**Truck-mounted robot arm for cleaning road cracks**

**Who needs it**
- Road crews blow cracks clean with hand-held air guns, standing in traffic, before they seal them.
- We build maintenance trucks and sell them through regional dealers, whose workshops also service them.
- We need a six-axis robot arm with an air head that does this work through the truck's side opening.
- Volume: 400 a year.

**What it must do**
- Blow out a crack with a narrow jet, clear the road around it with a broad blast, and watch the crack meanwhile.
- Carry 35 kg, air head included, with its centre of mass up to 300 mm ahead of the tool flange and 100 mm off its axis.
- Reach 2,538 mm from the swivel axis to the wrist centre.
- Work on a road 1,000 mm below the truck's floor, narrow jet plumb, from 1.5 to 2.2 m out.
- Serve every heading round its base, with no dead sector.
- Peak speeds: at least 160°/s on the three main axes and 220°/s on the wrist.
- Return to a taught point within ±0.5 mm.

**Limits**
- Mass with air head: 750 kg at most.
- Floor space for the base with its plugs: 900 × 500 mm.
- Rain, road grit, −10 to 40 °C.

**Safety and service**
- Holds its pose if power fails, and knows its position afterwards.
- Tells the truck when it is stowed.
- Mechanical end stops on the three main axes.
- Motors and tool hose can be changed with the arm in the truck.

**What it meets**
- Truck floor: eight M20 threads in two rows 390 mm apart, at 125 and 205 mm either side of centre.
- Tool flange: ISO 9409-1-80-6-M8.
- Separate control cabinet: 400 V drive power, 24 V.
- Compressor: 8 bar, up to 4,000 l/min of free air.

---

## What the payload asks of each joint

**1. Load cases.** The payload weighs 35 × 9.81 = 343 N. I put the flange 175 mm ahead of the wrist centre, so the load sits √(475² + 100²) = 485 mm from it: 167 N m on bend and roll. The hand's own 8 kg or so adds about 8 N m. Stretched out level, it is 2.87 m from the shoulder: 985 N m. The arm's own weight adds an estimated 2,500 N m there. The elbow sees 343 × 1.72 = 590 N m, plus an estimated 460.

## Over the sill and down to the road

**2. Link lengths.** The shoulder stands 145 mm out and 540 mm up. A 1,150 mm lower arm and a 1,225 mm forearm, raised 210 mm over the elbow, give 145 + 1,150 + √(1,225² + 210²) = 2,538 mm. An 870 mm lower arm would need 280 mm more beyond the elbow. That adds 96 N m of payload moment there and lengthens the wrist's drive shafts.

**3. Length of the air head.** The narrow jet's tip stands 952 mm below the flange, 1,127 mm below the wrist centre. With the tip on the road the wrist is 127 mm above the truck's floor, and its 78 mm radius cheeks clear floor level by 49 mm. A head more than 49 mm shorter would sink them beside the sill.

## Wrist motors behind the elbow

**4. Where they sit.** Bend and twist motors at the wrist would put 12 kg there: 12 × 9.81 × 1.24 = 146 N m more at the shoulder, with motor wires across the roll joint. All three go behind the elbow. A 25 mm tube drives the bend; a 12 mm shaft inside it drives the twist.

**5. Whirling.** The inner shaft turns at 60 × 61.5 = 3,690 rpm. Held only at the tube's ends, some 960 mm apart, it would whirl near 1,600 rpm. Needle bearings 160 mm in from each end cut the middle span to 627 mm. On plain pivots that still gives only 3,700 rpm, but the short spans beyond them hold the shaft's slope. I estimate 6,500 rpm, to be confirmed by running it. Its square end slides in the motor coupling, since the aluminium forearm grows more than the steel.

**6. Drives.** Cycloidal reducers bring their own main bearings, which carry the joints; most planetary gearheads would need separate ones for such moments. Rated torque is the lesser of the reducer's rating and motor × ratio × 0.8 (0.73 on J6).

| Axis | Motor, N m | Ratio | Rated, N m | Static need, N m | Peak speed |
|---|---|---|---|---|---|
| J1 swivel | 28 | 127.8 | 1,960 | none on level ground | 180°/s |
| J2 shoulder | 35 | 144 | 4,030 | 3,500 est. | 178°/s |
| J3 elbow | 18.6 | 126 | 1,600 | 1,050 est. | 178°/s |
| J4 roll | 4.9 | 82.8 | 320 | 175 est. | 250°/s |
| J5 bend | 4.9 | 98.4 | 245 | 175 est. | 250°/s |
| J6 twist | 4.9 | 61.5 | 220 | 343 × 0.1 = 34 | 360°/s |

J2's speed is for moments only: the controller keeps its cycle mean under the reducer's 11 rpm.

## A full turn with the harness inside

**7. Hollow swivel.** An outside cable loop at the turret's 272 mm radius would take up 0.85 m for each half turn, in the doorway. Instead the J1 motor stands off the axis, and the harness rises through a 62 mm tube. Only single wires and thin screened pairs twist there; the air hose turns on a swivel. I estimate 670° of twist a metre, where the stiffest wire bears about 710, so the margin is thin.

**8. Stops.** A fixed J1 lug 36 mm wide and a 44 mm buffer would block 80 mm at radius 216, or 21°. A lever that swings 19° either way gives the full ±180°. On J2, the peak 10,000 N m puts 54 kN on a 32 mm pin, 19.5 mm from its root: about 330 MPa. The loaded arm's own 3,500 N m can press the same way, which makes it some 440 MPa; tempered 42CrMo4 of this size yields at 750. The stops hold peak torque but do not absorb a full-speed run. Monitored limits must brake the axis first.

## Iron up to the elbow, aluminium beyond

**9. Links.** The base is grey iron; turret and lower arm are ductile iron. In aluminium of the same outline, the lower arm needs walls 170/70 = 2.4 times as thick for equal stiffness, and saves only some 8% of weight. Beyond it the sum turns: the forearm's 8 mm aluminium wall equals 3.3 mm of iron, too thin to sand-cast at this length. Elbow housing, forearm, wrist fork and bend housing are A356-T6.

**10. Weather.** A 9 mm rim on the pedestal rises inside the turret's skirt, and three drains empty the cup behind it. Lip seals close the gear rooms.

## One air head, two blasts

**11. Air.** One valve feeds the 6 mm lance nozzle and an air knife. The other feeds a 4 mm nozzle and five 2.5 mm jets. The 4 mm nozzle ends 555 mm above the lance's tip, so its jet spreads on the way down. The second set has 37 mm² of outlets, which would pass about 3,300 l/min at 6.5 bar. A stereo camera looks along the lance. A rotary union carries air and signals across the twist joint, so no hose winds up there.

## Making 400 a year

- **Seven links:** sand castings, machined on their seats. Patterns suit this volume, and cores form the hollow insides.
- **Aluminium castings:** heat treated before machining. The foundry's certificate and a hardness test must prove the temper.
- **Wrist spur gears:** turned and hobbed last in tempered 42CrMo4, so no teeth need grinding. The J1 pinion is case-hardened.
- **Short shafts, pins, cartridges:** turned, with the journals ground.
- **Long wrist shafts:** sawn from hardened, ground shafting.
- **Brackets, hub covers, connector plate:** laser-cut steel.
- **Air head:** sawn and drilled aluminium blocks, turned nozzles.
- **Bought:** motors with brakes and absolute encoders, reducers, mitre gears, bearings, seals, valves, camera, union. The reducers' maker must agree to my interface drawings before the links are drilled.

## Assembly and service

1. Fit the J1 reducer to the turret, lower both onto the base, and screw the carrier down from below.
2. Add the cable tube, its seal from below, and the J1 motor.
3. Add J2 reducer, lower arm and motor; then the elbow housing with its reducer, and the J3 motor.
4. Add the roll drive and forearm.
5. Build the wrist on the bench, with shims setting the mitre gears. Slide its long shafts through the forearm.
6. Fit bend wheel, motor plate and wrist motors.
7. Fit the air head, lay the harness, close the split covers, fill with grease and oil, and set the zeros with pins.

Every motor unscrews from outside. Prop the arm first, because the brake leaves with the motor, and drain the elbow's oil before a wrist motor comes out. Each arm must come with a rated prop that holds shoulder and elbow; its load and its footing in the truck have to be worked out. A wrist motor may come out only while the air head hangs plumb, as it does when stowed; otherwise the head can swing down. The swivel motor may come out only with the truck level and the turret tied, since on a slope the arm would swing round. The tool hose runs outside in clamps; its loops at roll and bend work hard, and the inner air hose twists hard at shoulder and elbow. I treat both as wearing parts.

## Check against the brief

The model that follows still lacks the prop, what I ask below of the end stops, some brake torques, and the controller's logic for the stow signal and the air valves. All of these hold up its release.

- **Narrow jet, broad blast, view of the crack:** all three are fitted; how well they clean and see is to be tested.
- **35 kg payload:** met on static torque; shoulder and elbow rest on estimated link weights.
- **Reach 2,538 mm:** met.
- **Road 1,000 mm down, 1.5 to 2.2 m out:** met. The wrist reaches 2.50 m out, and the jet stands 162 mm off the flange axis, so at least 2.34 m. With the wrist 1.5 m out, the elbow stands at −27° and the bend at 13°, both inside their ranges.
- **All headings:** met, ±180°.
- **Speeds:** met as peaks, 178°/s and 250°/s at the slowest axes, against 160 and 220.
- **±0.5 mm:** to be tested.
- **750 kg:** met by estimate: the pieces' weights add up to nearer 660 kg. That is 70 kg over my 590 kg budget, and bigger stops and J2's brake may add more, so the sum must be redone with them and the first arm weighed.
- **Floor space:** met, 769 × 450 mm within 900 × 500.
- **Rain, grit, temperature:** to be tested.
- **Power failure:** two battery cells keep the encoders counting, so the position is known: met. All six motors have brakes, but J2's must hold 3,500 / 144 = 24 N m at the motor. That motor is therefore ordered with a 40 N m brake, which holds 40 × 144 = 5,760 N m at the shoulder: 1.6 times the need, as a margin for wear, heat and the estimated link weights. Its hold is to be tested, and the motor's maker has to confirm the drawn length and 28 kg with this brake, which may make it longer and heavier. J3's brake must hold 1,050 / 126 = 8.3 N m, J4's and J5's about 2 each; their orders don't state a brake torque yet, and must.
- **Stow signal:** not complete. The coded sensor on the base is fitted, but sees the swivel only. The controller must add the other axes' positions from the encoders, and report the arm stowed only when all six agree; that logic isn't in the model yet.
- **End stops:** missed. They hold peak torque, but are not yet fit to stop a full-speed run. Buffers, pins, lugs and the swivel's lever must be sized for the loaded arm's energy at full speed, which has to be worked out and will take more room; the lever must then swing further to keep the full ±180°. After a full-speed hit, pin, buffer and casting need inspection. The elbow's aluminium stop lug, at an estimated 120 MPa against 165 yield, is the weakest. With the loaded forearm's 1,050 N m on top of the drive's 4,000 it reaches some 150, too close for an estimate, so it must be made thicker.
- **Service in the truck:** missed for the shoulder and elbow motors, which cannot be changed safely until the prop comes with the arm; met for the other motors and the tool hose.
- **Floor threads, tool flange, 400 V and 24 V:** met. J2's peak torque, tipping the base along its rows, adds 10,000 × 0.205 / (4 × (0.125² + 0.205²)) = 8.9 kN to an end bolt, and across them 6.4 kN. At the worst heading between, a corner bolt gets √(8.9² + 6.4²) = 11 kN, against a proof load of 147 kN even in class 8.8.
- **Air:** met with one valve open: even at a full 8 bar the second set passes 3,300 × 9 / 7.5 = 3,960 l/min. The 11 mm hose will hold that set somewhat below 6.5 bar, by how much is to be tested. With both valves open it throttles both blasts, and their 69 mm² would ask for 3,300 × 69 / 37 = 6,150 l/min at 6.5 bar, more than the compressor gives. The controller must therefore open one at a time; whether the buyer needs both at once is still to be asked.
- **400 a year:** processes suit it; not costed.

design.py (build123d, millimetres) builds the pieces and their assembly, and ends with product, the parts list, where each made piece names the folder of its shop programs. Its other words: bodies: what moves as one, the first standing still; joins: how the copies of a body hold; joints: a tree, each at 0 in the pose drawn; stops: copies that meet at the end of a range; couples: gears, screws, belts and cables; followers: pushed along until they touch; order: each copy with the way it comes from, and how far; show: about six seconds of the product at work; stands: false if it is held, hung or bolted down; mounted: what a wall, door or bench holds; pushed: stays until it is moved on; part_of: the larger machine; yearly: how many are made in a year; spec: the ratings, loads, sizes and flows of such a product; drives: what moves each axis; tools: tool points with their payload; harnesses: wires and cables with their ends, holds and runs, cut to length. Part 1 of 5:

FILE: design.py
"""Six-axis handling arm, long version (35 kg, 2,538 mm reach), with an air head for road cracks, for a truck's floor.

Each link is drawn in its own frame: x forward, y to the robot's left, z up.
"""
import functools
import math
from bisect import bisect
from collections import defaultdict, namedtuple
from contextlib import contextmanager
from itertools import accumulate

from build123d import *


X, Y, Z = Vector(1, 0, 0), Vector(0, 1, 0), Vector(0, 0, 1)
UP = (Align.CENTER, Align.CENTER, Align.MIN)
DOWN = (Align.CENTER, Align.CENTER, Align.MAX)
PITCH = {3: 0.5, 4: 0.7, 5: 0.8, 6: 1, 8: 1.25, 10: 1.5, 12: 1.75, 16: 2, 20: 2.5}

Holes = namedtuple("Holes", "face points d depth kind through pitch", defaults=("drill", False, None))  # kind: drill, tap, ream or flat
Seat = namedtuple("Seat", "floor d inner height fit island", defaults=(False, 0))  # a round cut, from its floor outward; it may pass round an island
Flat = namedtuple("Flat", "floor width length height")  # a faced area
Slot = namedtuple("Slot", "face width length depth")  # it runs along its face's x
Gear = namedtuple("Gear", "module teeth start end hardened", defaults=(False,))
Turned = namedtuple("Turned", "outside inside grooves leads", defaults=((), (), (0, 0)))  # steps along z and grooves in the bore, each (diameter, from, to); how deep the ends are coned for a seal
Key = namedtuple("Key", "width height length shaft_depth hub_depth")
Bearing = namedtuple("Bearing", "bore outside width")
Reducer = namedtuple("Reducer", "carrier body flange length body_z flange_z circle count screw out_circle out_count out_screw bore")
Motor = namedtuple("Motor", "square pilot circle screw flange length cap shaft shaft_length key mouth plug")
Mitre = namedtuple("Mitre", "module teeth face bore front hub end key")
Stop = namedtuple("Stop", "d grip sink boss buffer")
Circlip = namedtuple("Circlip", "groove slot thickness outside offset lug hole gap")


def facing(origin, normal, across=None):
    """A face at origin that looks along normal."""
    return Plane(origin, x_dir=across or (Y if abs(normal.X) > 0.9 else X), z_dir=normal)


def polar(radius, angle):
    return radius * math.cos(math.radians(angle)), radius * math.sin(math.radians(angle))


def ring(diameter, count, start=0.0):
    return [polar(diameter / 2, start + 360 * k / count) for k in range(count)]


def grid(xs, ys):
    return [(x, y) for x in xs for y in ys]


def opposite(points):
    """The same places on the face that looks back at theirs."""
    return [(u, -v) for u, v in points]


# ---- Skeleton
SHOULDER_X, SHOULDER_Z, LOWER_ARM, ELBOW_RISE, FOREARM, HAND = 145, 540, 1150, 210, 1225, 175
POSE = dict(J1=-46, J2=-36, J3=-32, J4=0, J5=94, J6=49)
RANGE = dict(J1=(-180, 180), J2=(-90, 135), J3=(-80, 206), J4=(-360, 360), J5=(-125, 125), J6=(-360, 360))

# ---- Shop sizes
STOCK, REAM_STOCK, DRAFT, CHAMFER = 3, 0.3, 1.5, 0.5
LEAD_SLOPE = 3  # a cone that leads a seal's lip on is so many times as long as it is deep: 18 degrees
BACKLASH, DISTORTION = 0.05, 0.1  # each gear's share, and what is added if it is hardened after cutting
PLAY, PILOT_PLAY, GRIP, RING_GRIP = 0.04, 0.1, 0.03, 0.01  # on the diameter: small and large slip fits, press fits, bearings' rings (m5, M7)
ALLOY_GRIP = 0.03  # outer rings in aluminium (P7, bearings C3, or C4 if the inner ring is tight too), which stay tight when it is warm
KEY_GRIP = 0.02  # keyseats P9, DIN 6885
SLOT_PLAY, SLOT_RUN = 0.02, 2  # a dowel that only clocks a piece stands in a slot so much wider and longer than itself, which points at what centres the piece
ZERO_PIN, ZERO_GAUGE = 8, 6  # at zero a pin passes across J1, J2 and J3, and a gauge of two pins enters both sides of J4, J5 and J6

# ---- Bought drives
# The reducers' maker builds its standard gear stages to this arm's interface drawings, as it does for robot makers: output holes, bearing seats and input shafts are ordered as they stand here
J1_REDUCER = Reducer(250, 290, 347, 110, (14, 106), (70, 95), 317, 8, 16, 190, 9, 16, 76)
J2_REDUCER = Reducer(253, 284, 325, 131, (10, 96), (50, 80), 304, 24, 12, 196, 12, 16, 60)
J3_REDUCER = Reducer(179, 202, 238, 104, (10, 84), (45, 70), 220, 16, 10, 140, 9, 12, 56)
J4_REDUCER = Reducer(150, 182, 222, 68, (6, 64), (16, 32), 208, 8, 8, 125, 9, 10, 66)
WRIST_REDUCER = Reducer(94, 113, 133, 62, (6, 54), (22, 40), 123, 16, 5, 66, 6, 8, 40)
J6_REDUCER = WRIST_REDUCER._replace(out_count=12, out_screw=6)
RATIO = dict(J1=34.86, J2=144, J3=126, J4=32.54, J5=41, J6=41)
KEY_4, KEY_5, KEY_6, KEY_10 = Key(4, 4, 12, 2.5, 1.8), Key(5, 3, 12, 1.9, 1.2), Key(6, 6, 20, 3.5, 2.8), Key(10, 8, 32, 5, 3.3)  # DIN 6885; the 5 is the low form, for a tube
MAIN_PLUG, POWER_PLUG, SIGNAL_PLUG = (40, 46, 90, 1.5), (23, 28, 58, 1), (17, 21, 48, 1)  # thread, diameter, length, pitch
J1_MOTOR = Motor(180, 114.3, 200, 12, 18, 190, 32, 32, 58, KEY_10, 1, MAIN_PLUG)
J2_MOTOR = J1_MOTOR._replace(length=230, mouth=-1)
J3_MOTOR = J1_MOTOR._replace(length=185, mouth=-1, plug=POWER_PLUG)
WRIST_MOTOR = Motor(100, 95, 115, 6, 10, 140, 24, 19, 35, KEY_6, 0, POWER_PLUG)
BEARINGS = {"6001": Bearing(12, 28, 8), "6005": Bearing(25, 47, 12), "6203": Bearing(17, 40, 12), "6305": Bearing(25, 62, 17), "6805": Bearing(25, 37, 7), "6818": Bearing(90, 115, 13), "6908": Bearing(40, 62, 12)}
SWIVEL_SEAL, TUBE_SEAL, PIVOT_SEAL = Bearing(70, 90, 10), Bearing(25, 40, 7), Bearing(40, 62, 7)  # DIN 3760
NEEDLES, INNER_NEEDLES = Bearing(12, 18, 16), Bearing(12, 16, 10)  # HK1216 2RS, HK1210
CIRCLIP_12, CIRCLIP_25 = Circlip(11.5, 1.1, 1, 14.4, 0.4, 4, 1.7, 3.3), Circlip(24, 1.3, 1.2, 28.8, 0.6, 4.8, 2, 4.2)  # DIN 471; the grooves in the tube's hard case are ground to 24 for 23.9
SMALL_MITRE = Mitre(2, 18, 8.5, 12, 15, 22, 29, KEY_4)  # stock bores, H7
LARGE_MITRE = Mitre(2, 24, 7, 25, 23, 34, 46, KEY_5)
GLAND_THREAD, GLAND_BORE, GLAND_HEIGHT = 40, 26, 34
# A hard stop is a pressed pin in a urethane sleeve. It holds its drive's peak torque; from full speed the controller's monitored limits brake the axis before it
STOP, ELBOW_STOP, BUFFER_LENGTH = Stop(32, 0.04, 48, 60, 44), Stop(36, 0.05, 56, 72, 56), 32  # in iron; in aluminium
DOG, DOG_GAP, DOG_WEB = (42, 54), 7, (14, 60)  # the lugs on the lower arm that meet them
CLIP_BAND, CLIP_TAB, FITTING_HEIGHT, NIPPLE_BORE, EARTH_LUG = 15, 2.5, 22, 9.5, 1


def flange_taps(face, r, depth, start=0):
    return Holes(face, ring(r.circle, r.count, start), r.screw, depth, "tap")


def shifted(face, point):
    return face.shift_origin(face.from_local_coords(point))


def stop_socket(face, stop=STOP):
    return Seat(face.offset(-stop.sink), stop.d, 0, stop.sink, True)


def gauge_hole(origin, normal, depth=8):
    return Holes(Plane(origin, z_dir=normal), [(0, 0)], ZERO_GAUGE, depth, "ream")


def dowel_slot(face, centre, at, d, depth):
    here = face.from_local_coords(at)
    return Slot(facing(here, face.z_dir, here - face.from_local_coords(centre)), d + SLOT_PLAY, d + SLOT_RUN, depth)


def motor_taps(face, m, depth, through=False):
    return Holes(face, ring(m.circle, 4, 45), m.screw, depth, "tap", through)


def grease_port(face, points, wall):
    return Holes(face, points, 10, wall, "tap", True, 1)  # DIN 906 M10x1, which seals in the thread


# ---- Base
FOOT_FRONT, FOOT_BACK, FOOT_WIDTH, FOOT_HEIGHT = 255, -240, 450, 28
PEDESTAL_R, PEDESTAL_BORE_R, PEDESTAL_TOP = 192, 172, 274
BOX_BACK, BOX_WIDTH, BOX_TOP, BOX_WALL = -402, 306, 250, 14
DECK_UNDER, DECK_BORE, J1_FACE, CUP_FLOOR = 180, 104, 210, 206
WEIR = Seat(facing((0, 0, PEDESTAL_TOP), Z), 2 * PEDESTAL_R + 12, 362, 9, True)  # a rim that rises inside the turret's skirt and keeps run-off out of the reducer's cup
WEIR_WALL, WEIR_GAP, CUP_DRAIN, CUP_DRAIN_ANGLES = 5, 1.5, 12, (0, 250, 305)
SEAL_FACE, SEAL_FLANGE, SEAL_SCREWS = facing((0, 0, DECK_UNDER + 2), -Z), (132, 8), ring(118, 4, 45)  # J1's seal comes out from below, in its housing
J1_OUTLET_R, J1_OUTLET_ANGLE = 76, 220  # J1's grease goes in at the turret's roof and leaves under the reducer, between two of the carrier's screws
SUMP_D, SUMP_R, SUMP_DEPTH = 36, 64, 6  # a pocket under the carrier leads from the deck's bore to that outlet
SWIVEL_STAY_SCREWS, SWIVEL_STAY_WIDTH = grid((-216, -186), (0,)), 36
PANEL = facing((BOX_BACK, 0, BOX_TOP / 2), -X, -Y)
PANEL_SIZE, PANEL_OPENING, PANEL_T = (286, 236), (240, 186), 4
BOX_FLOOR = 22
SENSOR_FACE, SENSOR_SIZE = facing((-208, BOX_WIDTH / 2 + 4, 214), Y, -X), (52, 74, 25)
J1_STOP_R, J1_STOP_ANGLE, J1_ZERO = 216, 5, polar(230, 200)
LEVER_LENGTH, LEVER_WIDTH, LEVER_T, LEVER_SWING, PIVOT_D = 150, 36, 12, 19, 20  # the turret's pin swings it against a lug, 2 degrees past either end of J1's range
LEVER_SEAT = Plane((*polar(365, J1_STOP_ANGLE + 180), BOX_TOP + 2), x_dir=(*polar(1, J1_STOP_ANGLE), 0))
LEVER_LUG_R, LEVER_LUG_AT, PIVOT_BOSS = 22, 125, (48, 30)
EARTH_SPOT, BASE_EARTH, DRAIN = 48, [(-97, 0)], (24, 4)
BASE_FLATS = [Flat(facing((-72, 0, 0), -Z), 700, 460, STOCK), Flat(facing((FOOT_FRONT - 40, 0, DRAIN[1]), -Z), 130, *DRAIN)]
BASE_SEATS = [Seat(LEVER_SEAT, PIVOT_BOSS[0] + 6, 0, STOCK), Seat(facing((0, 0, J1_FACE), Z), J1_REDUCER.carrier + PILOT_PLAY, DECK_BORE - 12, 6, True),
              Seat(facing((0, 0, DECK_UNDER), Z), DECK_BORE, DECK_BORE - 12, J1_FACE - DECK_UNDER, True), Seat(SEAL_FACE, SEAL_FLANGE[0] + 4, DECK_BORE - 12, 2),
              Seat(WEIR.floor.offset(WEIR.height), 2 * PEDESTAL_R, 2 * PEDESTAL_BORE_R, STOCK), Seat(WEIR.floor, WEIR.inner - 2 * WEIR_WALL, 2 * PEDESTAL_BORE_R, WEIR.height),
              Seat(facing((*polar(SUMP_R, J1_OUTLET_ANGLE), J1_FACE - SUMP_DEPTH), Z), SUMP_D, 0, SUMP_DEPTH)]
BASE_HOLES = dict(
    anchor_seats=Holes(facing((0, 0, FOOT_HEIGHT), Z), grid((-205, -125, 125, 205), (-195, 195)), 40, 2, "flat"),
    anchors=Holes(facing((0, 0, FOOT_HEIGHT - 2), Z), grid((-205, -125, 125, 205), (-195, 195)), 22, FOOT_HEIGHT - 2, through=True),
    dowels=Holes(facing((0, 0, FOOT_HEIGHT), Z), grid((165,), (-205, 205)), 16, FOOT_HEIGHT, "ream", True),
    carrier_seats=Holes(facing((0, 0, DECK_UNDER), -Z), ring(J1_REDUCER.out_circle, J1_REDUCER.out_count), 28, 2, "flat"),
    carrier=Holes(facing((0, 0, DECK_UNDER + 2), -Z), ring(J1_REDUCER.out_circle, J1_REDUCER.out_count), 17.5, 28, through=True),
    panel=Holes(PANEL, grid((-132, 0, 132), (-106, 106)) + grid((-132, 132), (0,)), 6, 12, "tap"),
    clip=Holes(facing((0, 0, 0), -Z), [(-195, 30)], 6, BOX_FLOOR, "tap", True),
    stay_seats=Holes(facing((0, 0, 0), -Z), SWIVEL_STAY_SCREWS, 11, 8, "flat"),
    stay=Holes(facing((0, 0, 8), -Z), SWIVEL_STAY_SCREWS, 6.6, BOX_FLOOR - 8, through=True),
    seal=Holes(SEAL_FACE, SEAL_SCREWS, 6, 14, "tap"),
    grease=grease_port(facing((*polar(J1_OUTLET_R, J1_OUTLET_ANGLE), DECK_UNDER), -Z), [(0, 0)], J1_FACE - SUMP_DEPTH - DECK_UNDER),
    **{f"drain_{a}": Holes(Plane((*polar(PEDESTAL_R - 3, a), CUP_FLOOR + 2), z_dir=(*polar(1, a), 0)), [(0, 0)], CUP_DRAIN, 32) for a in CUP_DRAIN_ANGLES},  # sunk into the cup's floor
    earth_seat=Holes(facing((0, 0, DECK_UNDER), -Z), BASE_EARTH, EARTH_SPOT, 2, "flat"),  # left bare
    earth=Holes(facing((0, 0, DECK_UNDER + 2), -Z), BASE_EARTH, 6, 12, "tap"),
    pivot=Holes(LEVER_SEAT, [(0, 0)], PIVOT_D, PIVOT_BOSS[1], "ream", True),
    zero=Holes(Plane.XY.offset(BOX_TOP), [J1_ZERO], ZERO_PIN, 7, "ream"),
    sensor=Holes(SENSOR_FACE, grid((-17, 17), (-8,)), 5, 10, "tap"),
    sensor_lead=Holes(SENSOR_FACE, [(0, -8)], 18, 26, through=True),
)

# ---- Turret
DISC_R, DISC_UNDER, DISC_TOP, DOME_TOP = 272, 277, 345, 364
NOTCH, SKIRT_R = (150, -22), 188  # where the lower arm dips past the disc
J1_SEAT, GEAR_ROOF = J1_FACE + J1_REDUCER.flange_z[1], 350
CENTRE_GEAR, SWIVEL_GEAR = Gear(2.5, 110, 116, 136), Gear(2.5, 30, 122, 146, True)
GEAR_FLOAT = 0.5  # the centre gear comes loose, and stands on its own bearing in the reducer; the second one's standing inner ring slides on its spigot, so far under the shoulder that shuts the gear in
CENTRE_GEAR_SEAT = Seat(Plane.XY.offset(J1_REDUCER.length - 24), 110.1, J1_REDUCER.bore, 24, True)  # in the carrier, open upward
GEAR_SPIGOT = Seat(facing((0, 0, GEAR_ROOF - 2), -Z), 122, BEARINGS["6818"].bore - PLAY, BEARINGS["6818"].width + GEAR_FLOAT, True)  # hangs from the roof, and carries that bearing inside the gear's teeth
GEAR_SPIGOT_END, CABLE_BORE = GEAR_SPIGOT.floor.offset(GEAR_SPIGOT.height), 76
J1_MOTOR_ANGLE, J1_MOTOR_Z = 156, 485
J1_CASE_TURN = J1_MOTOR_ANGLE + 180 / J1_REDUCER.count  # the pinion dips between two screws
J1_MOTOR_AT = polar(CENTRE_GEAR.module * (CENTRE_GEAR.teeth + SWIVEL_GEAR.teeth) / 2, J1_MOTOR_ANGLE)
J1_PAD = facing((*J1_MOTOR_AT, J1_MOTOR_Z), Z)
UPRIGHT_R, J2_FACE_Y, J2_MOTOR_Y, LUG_Y = 186, -35, 135, 115
J2_SEAT = facing((SHOULDER_X, J2_FACE_Y + J2_REDUCER.flange_z[1], SHOULDER_Z), -Y)
J2_RECESS = Seat(J2_SEAT, J2_REDUCER.flange + 5, 270, STOCK)
J2_PAD = facing((SHOULDER_X, J2_MOTOR_Y, SHOULDER_Z), Y)
J1_STOP = facing((*polar(J1_STOP_R, J1_STOP_ANGLE), DISC_UNDER + 8), -Z)
J2_DOG_R, J3_DOG_R, EAR = 187, 152, (36, 30)
J2_ZERO_R = UPRIGHT_R + 10  # the zero pin comes in from the motor's side, over the upright's rim
J2_STOPS = [shifted(J2_SEAT, polar(UPRIGHT_R, 90 - end + past)) for end, past in zip(RANGE["J2"], (16, -16))]  # met a degree past the range
TRUNK_CLIP, DECK_CLIPS = (-34, -146), [(-205, -118), (-180, 178)]  # the trunk's screw stands over the wall of the gears' room
TARGET_AT = polar(257, 141 - POSE["J1"])  # over the stow sensor when the arm is stowed
TURRET_FLATS = [Flat(J1_PAD, 188, 188, STOCK)]
TURRET_SEATS = [
    Seat(facing((0, 0, DISC_UNDER), -Z), 616, 336, STOCK),
    Seat(facing((0, 0, J1_SEAT), -Z), J1_REDUCER.flange + 3, 280, J1_SEAT - DISC_UNDER),
    Seat(facing((0, 0, GEAR_ROOF), -Z), J1_REDUCER.body + PILOT_PLAY, 270, GEAR_ROOF - J1_SEAT, True, GEAR_SPIGOT.d),
    Seat(J1_PAD.offset(-5), J1_MOTOR.pilot + PLAY, 88, 5, True),
    Seat(facing((0, 0, PEDESTAL_TOP + WEIR.height + 2), -Z), WEIR.inner + 2 * WEIR_GAP, 336, PEDESTAL_TOP + WEIR.height + 2 - DISC_UNDER),
    Seat(GEAR_SPIGOT_END, GEAR_SPIGOT.inner + 14, CABLE_BORE - 12, STOCK),
    Seat(facing((0, 0, DOME_TOP + 1), -Z), CABLE_BORE, CABLE_BORE - 12, DOME_TOP + 1 - GEAR_SPIGOT_END.origin.Z, True),
    J2_RECESS,
    *[Seat(face, STOP.boss + 2, 0, STOCK) for face in J2_STOPS],
    Seat(J1_STOP, STOP.buffer + 6, 0, J1_STOP.origin.Z - DISC_UNDER),
    *map(stop_socket, (J1_STOP, *J2_STOPS)),
    Seat(J2_SEAT.offset(-18), J2_REDUCER.body + PILOT_PLAY, 270, 18, True),
    Seat(J2_PAD, 280, 100, STOCK),
    Seat(J2_PAD.offset(-5), J2_MOTOR.pilot + PLAY, 88, 5, True),
]
TURRET_HOLES = dict(
    j1=Holes(facing((0, 0, J1_SEAT), -Z), ring(J1_REDUCER.circle, J1_REDUCER.count, -J1_CASE_TURN), 16, 23.5, "tap"),
    j1_motor=motor_taps(J1_PAD, J1_MOTOR, 20),
    j2=flange_taps(J2_SEAT, J2_REDUCER, 24),
    j2_motor=motor_taps(J2_PAD, J2_MOTOR, 20),
    j1_zero=Holes(Plane.XY.offset(DISC_TOP), [J1_ZERO], ZERO_PIN, DISC_TOP - DISC_UNDER, "ream", True),
    j2_zero=Holes(J2_SEAT.offset(STOCK), [(0, J2_ZERO_R)], ZERO_PIN, EAR[1], "ream", True),
    post=Holes(facing((J2_STOPS[0].origin.X, LUG_Y, J2_STOPS[0].origin.Z), Y), [(0, 0)], 6, 16, "tap"),
    trunk=Holes(facing((0, 0, DOME_TOP), Z), [TRUNK_CLIP], 6, 9.2, "tap"),
    clips=Holes(facing((0, 0, DISC_TOP), Z), DECK_CLIPS, 6, 12, "tap"),
    lifting_left=Holes(facing((0, 264, 311), Y), grid((-98, 128), (0,)), 12, 18, "tap"),
    lifting_right=Holes(facing((0, -264, 311), -Y), grid((-98, 128), (0,)), 12, 18, "tap"),
    j1_grease=grease_port(facing((0, 0, DOME_TOP), Z), [(-85, -60), (60, -100)], DOME_TOP - GEAR_ROOF),
    j2_grease=grease_port(J2_PAD, grid((0,), (-110, 110)), 34),
    target=Holes(facing((*TARGET_AT, DISC_UNDER), -Z), [(0, 0)], 4, 10, "tap"),
)

# ---- Lower arm: x from the shoulder to the elbow, z toward the back; rows are x, y0, y1, z0, z1, fullness, parting
ARM_ROWS = [(-166, -150, -38, -166, 166, 5, 0), (8, -150, -38, -166, 165, 5, 0), (125, -151, -36, -122, 124, 4.6, 0), (220, -154, -34, -138, 98, 4.2, 0),
            (340, -164, -34, -154, 82, 4, 0), (520, -198, -66, -150, 78, 3.8, 0), (710, -244, -116, -144, 82, 3.8, 0), (850, -268, -148, -138, 90, 3.8, 0),
            (1000, -277, -168, -136, 108, 4.2, 0), (1142, -278, -173, -138, 138, 5, 0), (1288, -278, -173, -138, 138, 5, 0)]
ARM_ENDS, ARM_WALL = dict(start=(166, "y"), end=(138, "y")), 11
ARM_BAND = [(935, -279, -155, -141, 104, 4, 0), (957, -280, -158, -141, 107, 4.1, 0)]
BAND_LUG = (946, -236, 124)  # the top of the lug on the band
J3_FACE_Y, PILOT_DEPTH = -170, 5
Hub = namedtuple("Hub", "x reducer face wall rim recess dog zero")
HUBS = dict(shoulder=Hub(0, J2_REDUCER, J2_FACE_Y, 24, -156, 232, J2_DOG_R, J2_ZERO_R), elbow=Hub(LOWER_ARM, J3_REDUCER, J3_FACE_Y, 20, -284, 172, -J3_DOG_R, -J3_DOG_R))
COVER_RIM, COVER_T = 18, 3
DOG_TIPS = {name: facing((hub.x + hub.dog, hub.face + hub.reducer.flange_z[1] - DOG_GAP, 0), Y) for name, hub in HUBS.items()}
ARM_SEATS, ARM_HOLES = [], {}
for name, hub in HUBS.items():
    inner, floor, rim = facing((hub.x, hub.face, 0), Y), facing((hub.x, hub.face - hub.wall, 0), -Y), facing((hub.x, hub.rim, 0), -Y)
    bolts = ring(hub.reducer.out_circle, hub.reducer.out_count)
    ARM_SEATS += [Seat(inner.offset(PILOT_DEPTH), hub.reducer.carrier + 34, hub.reducer.carrier - 10, STOCK),
                  Seat(inner, hub.reducer.carrier + PILOT_PLAY, 96, PILOT_DEPTH, True),
                  Seat(rim, hub.recess + 2 * COVER_RIM + 6, hub.recess - 4, STOCK)]
    ARM_HOLES |= {f"{name}_seats": Holes(floor.offset(2), bolts, 1.5 * hub.reducer.out_screw + 4, 2, "flat"),
                  name: Holes(floor, bolts, hub.reducer.out_screw + 1.5, hub.wall, through=True),
                  f"{name}_cover": Holes(rim, ring(hub.recess + COVER_RIM, 6, 30), 6, 11, "tap"),
                  f"{name}_zero": Holes(DOG_TIPS[name], [(hub.zero - hub.dog, 0)], ZERO_PIN, 14, "ream"),
                  f"{name}_grease": grease_port(floor.offset(2), grid((0,), (-36, 36)), hub.wall)}
ARM_HOLES["earth_seat"] = Holes(ARM_HOLES["shoulder_seats"].face, [(-56, 0)], EARTH_SPOT, 2, "flat")  # left bare
ARM_HOLES["earth"] = Holes(ARM_HOLES["shoulder"].face, ARM_HOLES["earth_seat"].points, 6, 12, "tap")

# ---- Elbow housing: its origin is on J3
BARREL_R, J3_MOTOR_Y = 134, 44
J3_SEAT, J3_PAD = facing((0, J3_FACE_Y + J3_REDUCER.flange_z[1], 0), -Y), facing((0, J3_MOTOR_Y, 0), Y)
PLATE_X, CASE_BACK, CASE_FRONT, J4_SEAT_X = 25, 45, 148, 182
LOBE_DISTANCE, LOBE_ANGLE = 117, 62.5  # of the J4 and J5 motors
LOBES = [polar(LOBE_DISTANCE, a) for a in (LOBE_ANGLE, 180 - LOBE_ANGLE)]
CASE_R, LOBE_R, ROOM_R, ROOM_RISE, LOBE_ROOM_R, PLATE_DROP = 106, 73, 79, 21, 58, 75  # the plate seals on a land of 15 or more all round
J4_BOSS_R, J4_CASE_TURN = 115, 180 / J4_REDUCER.count
CASE_REAR, J4_SEAT = facing((CASE_BACK, 0, ELBOW_RISE), -X, -Y), facing((J4_SEAT_X, 0, ELBOW_RISE), X)
PLATE_SCREWS = [(s * u, v) for s in (-1, 1) for u, v in ((114.5, 128), (30, 169.5), (94, 0), (66, -63), (22, -66))]
PLATE_DOWELS = grid((-107, 107), (44,))
AIR_UNIT, AIR_UNIT_RISE, AIR_UNIT_FOOT = (120, 140, 72), 40, 26
VALVE_PAD, POST_PAD, FAN_PAD = facing((97, 132, 314), Y), facing((97, 112, 205), Y), facing((172, 21, 44), X)
OIL_DRAIN, OIL_LEVEL = facing((110, 72, 124), Y), [(63, 20)]  # at the case's floor, and in the motor plate; both hold with the forearm level
BRACKET_ANGLE, BRACKET_T = 27, 5
BRACKET_SCREWS, BRACKET_EYE = [polar(r, BRACKET_ANGLE) for r in (138, 168)], polar(320, BRACKET_ANGLE - 6)  # the harness passes in front of the forearm's flange
J3_STOPS = [polar(J3_DOG_R, -90 - end + past) for end, past in zip(RANGE["J3"], (22, -22))]  # met a degree past the range
ELBOW_LUG = ELBOW_STOP.sink + 12  # how thick their lug is cast
ELBOW_FLATS = [Flat(facing((CASE_BACK, 0, 263.5), -X, -Y), 280, 258, STOCK),
               Flat(facing((J4_SEAT_X, J3_SEAT.origin.Y + ELBOW_STOP.sink / 2, J3_STOPS[0][1]), X), 90, 50, STOCK)]  # the stops' lug is faced with J4's seat, and is the casting's second foot on the machine
ELBOW_SEATS = [Seat(J3_SEAT, 356, 186, STOCK), Seat(J3_SEAT.offset(-16), J3_REDUCER.body + PILOT_PLAY, 186, 16, True),
               Seat(J3_PAD, 246, 100, STOCK), Seat(J3_PAD.offset(-5), J3_MOTOR.pilot + PLAY, 88, 5, True),
               Seat(J4_SEAT, 2 * J4_BOSS_R + 8, 170, STOCK), Seat(J4_SEAT.offset(-34), J4_REDUCER.body + PILOT_PLAY, 170, 34, True),
               Seat(shifted(J3_SEAT, BRACKET_SCREWS[0]), 170, 0, STOCK), *(stop_socket(shifted(J3_SEAT, at), ELBOW_STOP) for at in J3_STOPS)]
ELBOW_HOLES = dict(
    j3=flange_taps(J3_SEAT, J3_REDUCER, 23), j3_motor=motor_taps(J3_PAD, J3_MOTOR, 20), j4=flange_taps(J4_SEAT, J4_REDUCER, 21, J4_CASE_TURN),
    plate=Holes(CASE_REAR, PLATE_SCREWS, 6, 14, "tap"), dowels=Holes(CASE_REAR, PLATE_DOWELS, 6, 10, "ream"),
    j3_zero=Holes(J3_SEAT, [(0, -J3_DOG_R)], ZERO_PIN, EAR[1] - STOCK, "ream", True), j4_zero=gauge_hole((J4_SEAT_X - 14, -J4_BOSS_R, ELBOW_RISE), -Y),
    bracket=Holes(J3_SEAT, BRACKET_SCREWS, 8, 17, "tap"),
    valve=Holes(VALVE_PAD, grid((-28, 28), (0,)), 6, 11, "tap"), post=Holes(POST_PAD, [(0, 0)], 6, 14, "tap"), fan=Holes(FAN_PAD, [(0, 0)], 6, 16, "tap"),
    j3_grease=grease_port(J3_PAD, [(-101, 0), (0, 101)], 36),
    gear_grease=grease_port(facing((CASE_FRONT, 0, ELBOW_RISE), X), grid((-54, 54), (125,)), 13),
    drain=Holes(OIL_DRAIN, [(0, 0)], 10, 10, "tap", False, 1), drain_way=Holes(OIL_DRAIN, [(0, 0)], 8, 60, through=True),
)

# ---- Forearm: x from J3 along J4
J4_FACE_X = J4_SEAT_X + J4_REDUCER.flange_z[1]
FOREARM_BACK, FOREARM_FRONT, FOREARM_WALL, ROOT_FLANGE, NECK_FLANGE = 238, 1010, 8, (212, 16), (118, 14)
FOREARM_LINE = [(257, 87), (480, 83), (650, 71), (830, 53), (945, 45), (993, 44)]  # x, radius
ROOT_CIRCLE, NECK_CIRCLE, ROOT_PILOT, NECK_PILOT, NECK_SOCKET = 194, 104, 160, 59, 8.5
ROOT_BOLTS, NECK_BOLTS = ring(ROOT_CIRCLE, 10, 18), ring(NECK_CIRCLE, 16, 90)[1:]  # the neck holds 1230 N m by friction
ROOT_DOWEL, NECK_DOWEL = ring(ROOT_CIRCLE, 1), ring(NECK_CIRCLE, 1, 90)  # they carry J4's zero to the wrist
WASHER_T = 1.6
WASHERS = {6: Turned([(12, 0, WASHER_T)], [(6.4, 0, WASHER_T)]), 8: Turned([(16, 0, WASHER_T)], [(8.4, 0, WASHER_T)])}  # 300 HV; at 12 and 28 N m (10.5 and 19 kN) they press the casting with under 140 MPa
HOSE_PAD = facing((955, 0, 50), Z)
FOREARM_SEATS = [Seat(facing((FOREARM_BACK, 0, 0), -X), 220, 148, STOCK), Seat(facing((FOREARM_BACK + 7, 0, 0), -X), ROOT_PILOT, 148, 7, True),
                 Seat(facing((FOREARM_FRONT, 0, 0), X), NECK_FLANGE[0] + 6, 46, STOCK), Seat(facing((FOREARM_FRONT - NECK_SOCKET, 0, 0), X), NECK_PILOT, 46, NECK_SOCKET, True)]
FLANGE_BACKS = [Seat(facing((FOREARM_BACK + ROOT_FLANGE[1], 0, 0), X), ROOT_FLANGE[0] + 2, ROOT_CIRCLE - WASHERS[8].outside[0][0] - 1, 8),
                Seat(facing((FOREARM_FRONT - NECK_FLANGE[1], 0, 0), -X), NECK_FLANGE[0] + 2, NECK_CIRCLE - WASHERS[6].outside[0][0] - 1, 8)]  # faced for the washers
FOREARM_HOLES = dict(root=Holes(facing((FOREARM_BACK, 0, 0), -X), ROOT_BOLTS, 9, ROOT_FLANGE[1], through=True),
                     neck=Holes(facing((FOREARM_FRONT, 0, 0), X), NECK_BOLTS, 6.6, NECK_FLANGE[1], through=True),
                     root_dowel=Holes(facing((FOREARM_BACK, 0, 0), -X), ROOT_DOWEL, 6, ROOT_FLANGE[1], "ream", True),
                     neck_dowel=Holes(facing((FOREARM_FRONT, 0, 0), X), NECK_DOWEL, 6, NECK_FLANGE[1], "ream", True),
                     clip=Holes(HOSE_PAD, [(0, 0)], 6, 15, "tap", True))

# ---- Wrist: its origin is where J4, J5 and J6 meet
TRANSFER = dict(pinion=Gear(2, 30, 7, 17), idler=Gear(2, 33, 0, 10), wheel=Gear(2, 45, 7, 17))
IDLER_X = -(TRANSFER["wheel"].teeth + TRANSFER["idler"].teeth)
CROSS_X = IDLER_X - (TRANSFER["idler"].teeth + TRANSFER["pinion"].teeth)
CHEEK_R, CHEEK_TAIL_R, THROAT, NECK_R, LEFT_Y, RIGHT_Y, J5_FACE_Y = 78, 50, 54, 44, 96, -70, 34
LEFT_CHEEK, RIGHT_CHEEK, FORK_BACK = facing((0, LEFT_Y, 0), Y), facing((0, RIGHT_Y, 0), -Y), facing((FOREARM_FRONT - FOREARM, 0, 0), -X)
J5_SEAT = facing((0, J5_FACE_Y + WRIST_REDUCER.flange_z[0], 0), Y)
CARTRIDGE_SINK, CARTRIDGE_FLANGE, CARTRIDGE_SHIM = 9.5, 5, 0.5  # the shim, picked from 0.3 to 0.8, sets the mesh of the cartridge's mitre gear
SHIM_RING = 1  # DIN 988, picked to set the mesh of the other mitre gears, and the inner shaft's float
MITRE_BEARING, TUBE_BEARING = 31, LARGE_MITRE.end + SHIM_RING + CIRCLIP_25.thickness  # back from the apex
CARTRIDGE_SEATS = dict(bend=facing((CROSS_X, LEFT_Y - CARTRIDGE_SINK, 0), Y), twist=facing((CROSS_X, RIGHT_Y + CARTRIDGE_SINK, 0), -Y), axis=facing((0, RIGHT_Y + CARTRIDGE_SINK, 0), -Y))
CARTRIDGE_D = dict(bend=54, twist=40, axis=40)
NECK_SEAT = CROSS_X - TUBE_BEARING - FORK_BACK.origin.X
WRIST_COVER_SCREWS = [polar(72.5, a) for a in (0, 60, 120, 240, 300)] + [(CROSS_X + u, v) for u, v in (polar(44, 90), polar(44, 180), polar(44, 270))]
WRIST_COVER_T, WRIST_COVER_ROOM, WRIST_COVER_EDGE = 22, 18, 10
FORK_FLATS = [Flat(facing((-60, LEFT_Y, 0), Y), 300, 170, STOCK), Flat(facing((-60, RIGHT_Y, 0), -Y), 300, 170, STOCK)]
FORK_SEATS = [Seat(J5_SEAT, WRIST_REDUCER.flange + 2, 104, LEFT_Y - J5_SEAT.origin.Y), Seat(J5_SEAT.offset(-13), WRIST_REDUCER.body + PLAY, 104, 13, True),
              *[Seat(face, CARTRIDGE_D[k] + 21, CARTRIDGE_D[k] - 8, CARTRIDGE_SINK) for k, face in CARTRIDGE_SEATS.items()],
              *[Seat(CARTRIDGE_SEATS[k].offset(-deep), CARTRIDGE_D[k], CARTRIDGE_D[k] - 8, deep, True) for k, deep in (("bend", 54), ("twist", 34), ("axis", 14))],
              Seat(FORK_BACK, 126, 52, STOCK), Seat(FORK_BACK.offset(-NECK_SEAT), BEARINGS["6305"].outside, 52, NECK_SEAT, True)]
FORK_HOLES = dict(neck=Holes(FORK_BACK, opposite(NECK_BOLTS), 6, NECK_FLANGE[1], "tap", True), j5=flange_taps(J5_SEAT, WRIST_REDUCER, 12)._replace(through=True),
                  **{k: Holes(face, ring(CARTRIDGE_D[k] + 10, 4, 45), 4, 9, "tap", k == "axis") for k, face in CARTRIDGE_SEATS.items()},
                  left=Holes(LEFT_CHEEK, WRIST_COVER_SCREWS, 4, 9, "tap"), right=Holes(RIGHT_CHEEK, WRIST_COVER_SCREWS, 4, 9, "tap"),
                  left_pin=Holes(LEFT_CHEEK, [(IDLER_X, 0)], 10, 16, "ream"), right_pin=Holes(RIGHT_CHEEK, [(IDLER_X, 0)], 10, 16, "ream", True),
                  dowel=Holes(FORK_BACK, opposite(NECK_DOWEL), 6, NECK_FLANGE[1], "ream", True), zero=gauge_hole((0, (RIGHT_Y - THROAT) / 2, CHEEK_R), Z))
FORK_PORTS = [grease_port(facing((CROSS_X, 4, side * (NECK_R + 2)), Z * side), [(0, 0)], 13) for side in (1, -1)]  # in and out of the mitre gears' room
FORK_HOLES |= {f"grease_{k}": port for k, port in enumerate(FORK_PORTS)}
FLANGE_T, BEND_HUB_R, BEND_NECK_R, BEND_RIM_R, BEND_RIGHT_Y = 16, 47, 33, WRIST_REDUCER.flange / 2 + 0.5, -50
PIVOT_SEAT = PIVOT_SEAL.width + BEARINGS["6908"].width  # J5's support bearing lies behind a lip seal
J6_SEAT = facing((HAND - FLANGE_T - WRIST_REDUCER.flange_z[1], 0, 0), X)
J5_BOLTS = [polar(WRIST_REDUCER.out_circle / 2, a + b) for a in (60, 180, 300) for b in (-15, 15)]
J5_DOWELS = [polar(WRIST_REDUCER.out_circle / 2, a) for a in (120, 240)]
STAY_PAD, LOOM_PAD, J6_ZERO = facing((104, 70, 0), Y), facing((100, -92, 6), Z), polar(1, 123.75)  # the gauge's holes lie between two of the reducer's screws
BEND_SEATS = [Seat(J6_SEAT, 150, 94, STOCK), Seat(J6_SEAT.offset(-15), WRIST_REDUCER.body + PLAY, 94, 15, True), Seat(facing((26, 0, 0), X), BEARINGS["6203"].outside - ALLOY_GRIP, 32, 20, True),
              Seat(facing((0, J5_FACE_Y, 0), Y), 116, 0, 6), Seat(facing((0, BEND_RIGHT_Y, 0), -Y), 100, 42, STOCK),
              Seat(facing((0, BEND_RIGHT_Y + PIVOT_SEAT, 0), -Y), BEARINGS["6908"].outside - ALLOY_GRIP, 42, PIVOT_SEAT, True), Seat(facing((0, BEND_RIGHT_Y + PIVOT_SEAT + 2, 0), -Y), 55, 42, 2)]
BEND_HOLES = dict(j6=flange_taps(J6_SEAT, WRIST_REDUCER, 14), j5=Holes(facing((0, J5_FACE_Y, 0), Y), J5_BOLTS, 8, 14, "tap"),
                  dowels=Holes(facing((0, J5_FACE_Y, 0), Y), J5_DOWELS, 6, 10, "ream"), stay=Holes(STAY_PAD, grid((0,), (-8, 8)), 5, 8.5, "tap"),
                  loom=Holes(LOOM_PAD, [(0, 0)], 6, 2 * LOOM_PAD.origin.Z, "tap", True), j5_zero=gauge_hole((0, -24, BEND_HUB_R), Z),
                  j6_zero=gauge_hole(J6_SEAT.origin - X * 9 + Vector(0, *J6_ZERO) * BEND_RIM_R, Vector(0, *J6_ZERO), 5))
BEND_PORTS = [grease_port(facing((x, y, side * radius), Z * side), [(0, 0)], wall)  # in and out of the mitre gears' room, and of the J6 reducer's
              for x, y, radius, wall in ((0, -6, BEND_HUB_R, 23), (53, 0, BEND_NECK_R, 11.5)) for side in (1, -1)]
BEND_HOLES |= {f"grease_{k}": port for k, port in enumerate(BEND_PORTS)}

# ---- Turned pieces of the drives
SWIVEL_PINION = Turned([(52, 0, 122), (80, 122, 146)], [(32, 0, 43), (9, 43, 108), (15, 108, 146)], [(41, 39, 43)])  # a blind keyway runs out into the groove
ROLL_GEAR, BEND_GEAR = Gear(2, 33, 83, 97), Gear(2, 45, 62, 78)  # both pass through their motor's seat
ROLL_PINION = Turned([(34, 0, 83), (70, 83, 97)], [(19, 0, 28), (6.6, 28, 56), (12, 56, 97)], [(26, 24, 28)])
BEND_PINION = Turned([(34, 0, 62), (94, 62, 78)], [(19, 0, 28), (6.6, 28, 56), (12, 56, 78)], [(26, 24, 28)])
ROLL_WHEEL_GEAR, BEND_WHEEL_GEAR = Gear(2, LOBE_DISTANCE - ROLL_GEAR.teeth, 0, 13), Gear(2, LOBE_DISTANCE - BEND_GEAR.teeth, 0, 15)
ROLL_WHEEL_X, BEND_WHEEL_X, ROLL_WHEEL_BOLTS = 116, 95, ring(61, 6)
ROLL_WHEEL = Turned([(172, 0, 13), (80, 13, 17)], [(37 - RING_GRIP, 0, 7), (33, 7, 14), (70, 14, 17)])
BEND_WHEEL = Turned([(148, 0, 15)], [(50, 0, 15)])  # its wide bore lets it in over the case's lip
CLAMP_BUSH, CLAMP_BUSH_CIRCLE = Turned([(BEND_WHEEL.inside[0][0], -5, 15)], [(25, -5, 15)]), 38  # set flush with the tube's end, and tightened from behind to 3 N m, which spares the tube's wall
ROLL_FLANGE = Turned([(ROOT_FLANGE[0], -4, 24), (ROOT_PILOT - PILOT_PLAY, 24, 30)], [(J4_REDUCER.carrier + PLAY, -4, 0), (40, 0, 8), (36, 8, 12), (47 - ALLOY_GRIP, 12, 30)], [(49.5, 24, 25.85)])  # DIN 472, 47 x 1.75
TOOL_FLANGE = Turned([(WRIST_REDUCER.bore - PLAY, -FLANGE_T - 4, -FLANGE_T), (100, -FLANGE_T, 0)],
                     [(34, -FLANGE_T - 4, -FLANGE_T - 2), (0, -FLANGE_T - 2, -6), (50, -6, 0)])  # ISO 9409-1-80-6-M8; blind, as it shuts J6's grease in
TOOL_BOLTS, TOOL_PIN = ring(80, 6, 30), [polar(40, 0)]
TRANSFER_PINION = Turned([(16.5, 0, 1), (24, 1, 7), (64, 7, 17)], [(12, 0, 17)])
TRANSFER_WHEEL = Turned([(16.5, 0, 1), (24, 1, 7), (94, 7, 17)], [(12, 0, 17)])
IDLER = Turned([(70, 0, 10)], [(24, 0, 2), (28 - RING_GRIP, 2, 10)])
JOURNAL = BEARINGS["6001"].bore + RING_GRIP
IDLER_PIN = Turned([(10 + GRIP, -14, 0), (30, 0, 2.6), (16, 2.6, 5), (JOURNAL, 5, 16)])  # its flange keeps the idler on the bearing
SMALL_CARTRIDGE = Turned([(40, -30, 0), (60, 0, 5)], [(28 - RING_GRIP, -30, -22), (24, -22, -3), (28 - RING_GRIP, -3, 5)], leads=(0.8, 0))  # on J5 it enters the pivot seal from the air side
LARGE_CARTRIDGE = Turned([(54 - PLAY, -38, 0), (74, 0, 5)], [(28 - RING_GRIP, -38, -30), (24, -30, -3), (28 - RING_GRIP, -3, 5)])
MITRE_DRAW = 0.3  # a shaft ends so far inside its mitre gear, which a screw and washer draw against the shoulder
CROSS_SHAFT = Turned([(JOURNAL, SMALL_MITRE.front + MITRE_DRAW, SMALL_MITRE.end), (16, SMALL_MITRE.end, MITRE_BEARING), (JOURNAL, MITRE_BEARING, 86)])  # z from the mitre pair's apex
BEVEL_SHAFT = Turned([(LARGE_MITRE.bore + RING_GRIP, LARGE_MITRE.front + MITRE_DRAW, LARGE_MITRE.end), (30, LARGE_MITRE.end, 48), (16, 48, 49), (JOURNAL, 49, 112)])
CROSS_TAP, BEVEL_TAP = (Holes(facing((0, 0, shape.outside[0][1]), -Z), [(0, 0)], d, depth, "tap") for shape, d, depth in ((CROSS_SHAFT, 5, 9), (BEVEL_SHAFT, 8, 19)))
END_WASHERS = dict(Small=Turned([(15, 0, 2)], [(5.3, 0, 2)]), Large=Turned([(28, 0, 3)], [(9, 0, 3)]))
SHIM_RINGS = {bore: Turned([(d, 0, SHIM_RING)], [(bore + 0.1, 0, SHIM_RING)]) for bore, d in ((12, 18), (25, 35))}
CIRCLIP_END = 3
TUBE_D, TUBE_BORE, SHAFT_D = 25, 14, 12
NECK_RING_Z = TUBE_BEARING + BEARINGS["6305"].width
NECK_RING = Turned([(BEARINGS["6305"].outside + 2 * GRIP, 0, 8.6), (NECK_PILOT - PLAY, 8.6, 16)],
                   [(54, 0, 3), (TUBE_SEAL.outside, 3, 11), (34, 11, 16)])  # shuts the tube's bearing in, carries the gear room's seal, and centres the forearm
THRUST_WASHER = Turned([(24, 0, 1.5)], [(12.2, 0, 1.5)])
TUBE_SPAN, SHAFT_SPAN = (31.6, FOREARM + CROSS_X - BEND_WHEEL_X - CLAMP_BUSH.inside[0][1]), (SMALL_MITRE.front - CIRCLIP_END, FOREARM + CROSS_X - 62)  # back from the apex
TUBE_FRONT, TUBE_REAR = (facing((0, 0, z), Z * side) for z, side in zip(TUBE_SPAN, (-1, 1)))
NEEDLE_DEPTH = 160  # a bearing this far in from each end lifts the shaft's whirling speed over 6000 rpm; it runs at 3700
NEEDLE_WAYS = [Holes(face, [(0, 0)], cup.outside + 0.5, NEEDLE_DEPTH) for face, cup in ((TUBE_FRONT, INNER_NEEDLES), (TUBE_REAR, NEEDLES))]  # the deep cups pass freely, on a mandrel or a puller
NEEDLE_PLACES = [("Inner needle bearing", INNER_NEEDLES, TUBE_FRONT.offset(-NEEDLE_DEPTH)), ("Needle bearing", NEEDLES, TUBE_REAR.offset(-NEEDLE_DEPTH)), ("Needle bearing", NEEDLES, TUBE_FRONT)]
NEEDLE_SEATS = [Holes(face, [(0, 0)], cup.outside - GRIP, cup.width, "ream") for _, cup, face in NEEDLE_PLACES]  # one to each cup; R6, for a thin wall
DRIVE_TUBE, DRIVE_SHAFT = Turned([(TUBE_D, *TUBE_SPAN)], [(TUBE_BORE, *TUBE_SPAN)], leads=(0, CHAMFER)), Turned([(SHAFT_D, *SHAFT_SPAN)])  # the tube enters its seals behind a fitting cone, which comes off in the open gear case
TUBE_GROOVES = (TUBE_BEARING - CIRCLIP_25.slot, NECK_RING_Z)  # a circlip on each side of the bearing locates the tube
SHAFT_GROOVES = (SMALL_MITRE.front - CIRCLIP_12.slot, TUBE_SPAN[1] + THRUST_WASHER.outside[0][2] + SHIM_RING)  # with a thrust washer on each end of the tube the shaft floats 0.1
SQUARE, SQUARE_LENGTH, SQUARE_PLAY = 9, 14, 0.06  # the shaft's ground end slides in the coupling: the warm forearm outgrows it by 0.4
SQUARE_FLATS = [Flat(facing((*polar((SQUARE - SQUARE_PLAY) / 2, a), SHAFT_SPAN[1]), Vector(*polar(1, a)), Z), 2 * SQUARE_LENGTH, 2 * SHAFT_D, (SHAFT_D - SQUARE) / 2) for a in (0, 90, 180, 270)]
MITRE_KEY, GEAR_KEY, CROSS_GEAR_Z, BEVEL_GEAR_Z = 22.5, 10, 66, 92
TUBE_KEY, GRUB_FLAT = 39, 0.5
TUBE_KEYS, SHAFT_KEYS = [(KEY_5, TUBE_D, TUBE_KEY)], [(KEY_4, SHAFT_D, MITRE_KEY)]
MITRE_GRUB = Holes(facing((0, LARGE_MITRE.hub / 2, TUBE_KEY), Y), [(0, 0)], 5, 5, "tap", True)
TUBE_FLAT = Flat(facing((0, TUBE_D / 2 - GRUB_FLAT, TUBE_KEY), Y, Z), 7, 16, GRUB_FLAT)  # the gear's set screw stands in it, only nipped up
CROSS_KEYS, BEVEL_KEYS = [(KEY_4, 12, MITRE_KEY), (KEY_4, 12, CROSS_GEAR_Z + GEAR_KEY)], [(KEY_5, LARGE_MITRE.bore, TUBE_KEY), (KEY_4, 12, BEVEL_GEAR_Z + GEAR_KEY)]
COUPLING = Turned([(32, 6, 40), (22, 40, 50)], [(WRIST_MOTOR.shaft, 6, 36), (SQUARE, 36, 50)], [(26, 32, 36)])
COUPLING_GRUB = Holes(facing((0, COUPLING.outside[0][0] / 2, 18), Y), [(0, 0)], 5, 7, "tap", True)
CABLE_TUBE = Turned([(SWIVEL_SEAL.bore, -190, -160), (73, -160, GEAR_ROOF - DOME_TOP), (CABLE_BORE + 3 * GRIP, GEAR_ROOF - DOME_TOP, 0), (83, 0, 4)], [(62, -190, 4)], leads=(2, 0))
SEAL_HOUSING = Turned([(SEAL_FLANGE[0], -SEAL_FLANGE[1], 0), (DECK_BORE - PILOT_PLAY, 0, 14)], [(76, -SEAL_FLANGE[1], 3), (SWIVEL_SEAL.outside, 3, 14)])

SEAL_HOUSING_HOLES = Holes(facing((0, 0, -SEAL_FLANGE[1]), -Z), SEAL_SCREWS, 6.6, SEAL_FLANGE[1], through=True)
EDGE_BUSH = Turned([(72, -6, 0), (CABLE_TUBE.inside[0][0] + 3 * GRIP, 0, 14)], [(58, -6, 14)])
GROMMET = Turned([(CABLE_TUBE.inside[0][0] + 0.4, -8, 0), (80, 0, 3)], [(58, -8, 0), (0, 0, 3)])
TUBE_MOUTH, TRUNK_D, TRUNK_WAY = DOME_TOP + CABLE_TUBE.outside[-1][2], 30, Vector(*polar(1, 245), 1.7).normalized()  # the harness, as it leaves the grommet
STOP_PIN, ELBOW_STOP_PIN = (Turned([(s.d + s.grip, -s.sink, BUFFER_LENGTH)], [(9, -s.sink, BUFFER_LENGTH)]) for s in (STOP, ELBOW_STOP))  # the bore lets the air out of its socket
STOP_BUFFER, ELBOW_BUFFER = (Turned([(s.buffer, foot, BUFFER_LENGTH)], [(s.d + 0.2, foot, BUFFER_LENGTH)]) for s, foot in ((STOP, 0), (ELBOW_STOP, BRACKET_T)))  # bonded on; J3's lap over the cable bracket
AIR_SWIVEL, AIR_SWIVEL_SCREWS, AIR_SWIVEL_TURN = (40, 40, 32), grid((-13, 13), (0,)), 20  # stands on J1's axis, so that the hose above it turns with the turret
AIR_SWIVEL_ROTOR = Turned([(28, 16, 26), (20, 26, AIR_SWIVEL[2] + 1), (25, AIR_SWIVEL[2] + 1, AIR_SWIVEL[2] + FITTING_HEIGHT)])
LEVER_PIVOT = Turned([(PIVOT_D + GRIP, 1 - PIVOT_BOSS[1], LEVER_T + 0.5), (30, LEVER_T + 0.5, LEVER_T + 6)])
STOW_TARGET = Turned([(30, 0, 8)], [(4.5, 0, 4), (8, 4, 8)])  # 7 above the sensor, which knows its code and takes no iron for it
CLIP_POST = Turned([(20, 0, 60)], [(6.6, 0, 60)])
ANCHOR_WASHER, ANCHOR_LENGTH = Turned([(37, 0, 3)], [(21, 0, 3)]), 60
ROLL_WHEEL_HOLES = dict(bolts=Holes(facing((0, 0, 0), -Z), ROLL_WHEEL_BOLTS, 4.5, 14, through=True))
ROLL_FLANGE_HOLES = dict(seats=Holes(facing((0, 0, 30), Z), ring(J4_REDUCER.out_circle, J4_REDUCER.out_count), 18, 12, "flat"),
                         bolts=Holes(facing((0, 0, 18), Z), ring(J4_REDUCER.out_circle, J4_REDUCER.out_count), 11, 18, through=True),
                         forearm=Holes(facing((0, 0, 24), Z), ROOT_BOLTS, 8, 19.5, "tap"), dowel=Holes(facing((0, 0, 24), Z), ROOT_DOWEL, 6, 10, "ream"),
                         zero=gauge_hole((-ROOT_FLANGE[0] / 2, 0, 10), -X))
FLANGE_BOLTS = ring(J6_REDUCER.out_circle, J6_REDUCER.out_count, 15)
TOOL_FLANGE_HOLES = dict(seats=Holes(Plane.XY, FLANGE_BOLTS, 11, 7, "flat"), bolts=Holes(Plane.XY.offset(-7), FLANGE_BOLTS, 6.6, FLANGE_T - 7, through=True),
                         tool=Holes(Plane.XY, TOOL_BOLTS, 8, FLANGE_T, "tap", True), pin=Holes(Plane.XY, TOOL_PIN, 8, FLANGE_T, "ream", True),
                         zero=gauge_hole(Vector(*J6_ZERO) * TOOL_FLANGE.outside[1][0] / 2 - Z * FLANGE_T / 2, Vector(*J6_ZERO), 5))

# ---- Motor plate and wrist covers
PLATE_TOP, PLATE_UNDER, COVER_TOP = Plane.XY.offset(CASE_BACK - PLATE_X), facing((0, 0, 0), -Z), Plane.XY.offset(WRIST_COVER_T)
MOTOR_PLATE_SEATS = [Seat(Plane((*at, 0)), WRIST_MOTOR.pilot + PLAY, 0, CASE_BACK - PLATE_X, True) for at in ((0, 0), *LOBES)]
MOTOR_PLATE_HOLES = dict(motors=Holes(PLATE_TOP, [(x + u, y + v) for x, y in ((0, 0), *LOBES) for u, v in ring(WRIST_MOTOR.circle, 4, 45)], 6, 12, "tap"),
                         case=Holes(PLATE_TOP, PLATE_SCREWS, 6.6, CASE_BACK - PLATE_X, through=True), dowel=Holes(PLATE_TOP, PLATE_DOWELS[:1], 6, CASE_BACK - PLATE_X, "ream", True),
                         level=grease_port(PLATE_TOP, OIL_LEVEL, CASE_BACK - PLATE_X))
MOTOR_PLATE_SLOT = dowel_slot(PLATE_UNDER, *opposite(PLATE_DOWELS), 6, 8)
WRIST_COVER_HOLES = dict(seats=Holes(COVER_TOP, WRIST_COVER_SCREWS, 8, 9, "flat"), screws=Holes(COVER_TOP.offset(-9), WRIST_COVER_SCREWS, 4.5, WRIST_COVER_T - 9, through=True),
                         grease=grease_port(COVER_TOP, [(0, 55), (-110, -30)], WRIST_COVER_T - WRIST_COVER_ROOM))

# ---- Connector plate and battery board, on the plate's face
CONNECTORS = dict(Power=(-80, -22), Encoder=(-12, -22))
CONNECTOR_CUT, CONNECTOR_SCREWS = (36, 112), grid((-16, 16), (-65, 65))  # heavy-duty housing, size 24 B
USER_SOCKET, AIR_INLET = (44, -56), (92, -56)
BOARD_AT, BOARD_SIZE, BOARD_T, BOARD_HOLES, STANDOFF = (70, 37), (90, 84), 1.6, grid((-40, 40), (-37, 37)), 12
INSERT_DEPTH, HOOD_HEIGHT, HOOD_GLAND, PANEL_TOP = 20, 108, -28, Plane.XY.offset(PANEL_T)
HATCH, HATCH_OPENING, HATCH_SCREWS = (108, 112), (94, 88), grid((-34, 34), (-50, 50))
HATCH_HOLES = dict(plate=Holes(PANEL_TOP, HATCH_SCREWS, 4.5, PANEL_T, through=True), board=Holes(PANEL_TOP, BOARD_HOLES, 3.4, PANEL_T, through=True))
CELL_Y = (22, 0)
HOLDER_PEGS = [(23.2 * side, y - 6 * side) for side, y in grid((-1, 1), CELL_Y)]
LATCH_Y, LATCH_Z = (-36, 36), 38
EARTH_BAR, EARTH_BAR_AT, EARTH_BAR_SCREWS = (96, 10, 12), (-50, 70), grid((-42, 42), (0,))
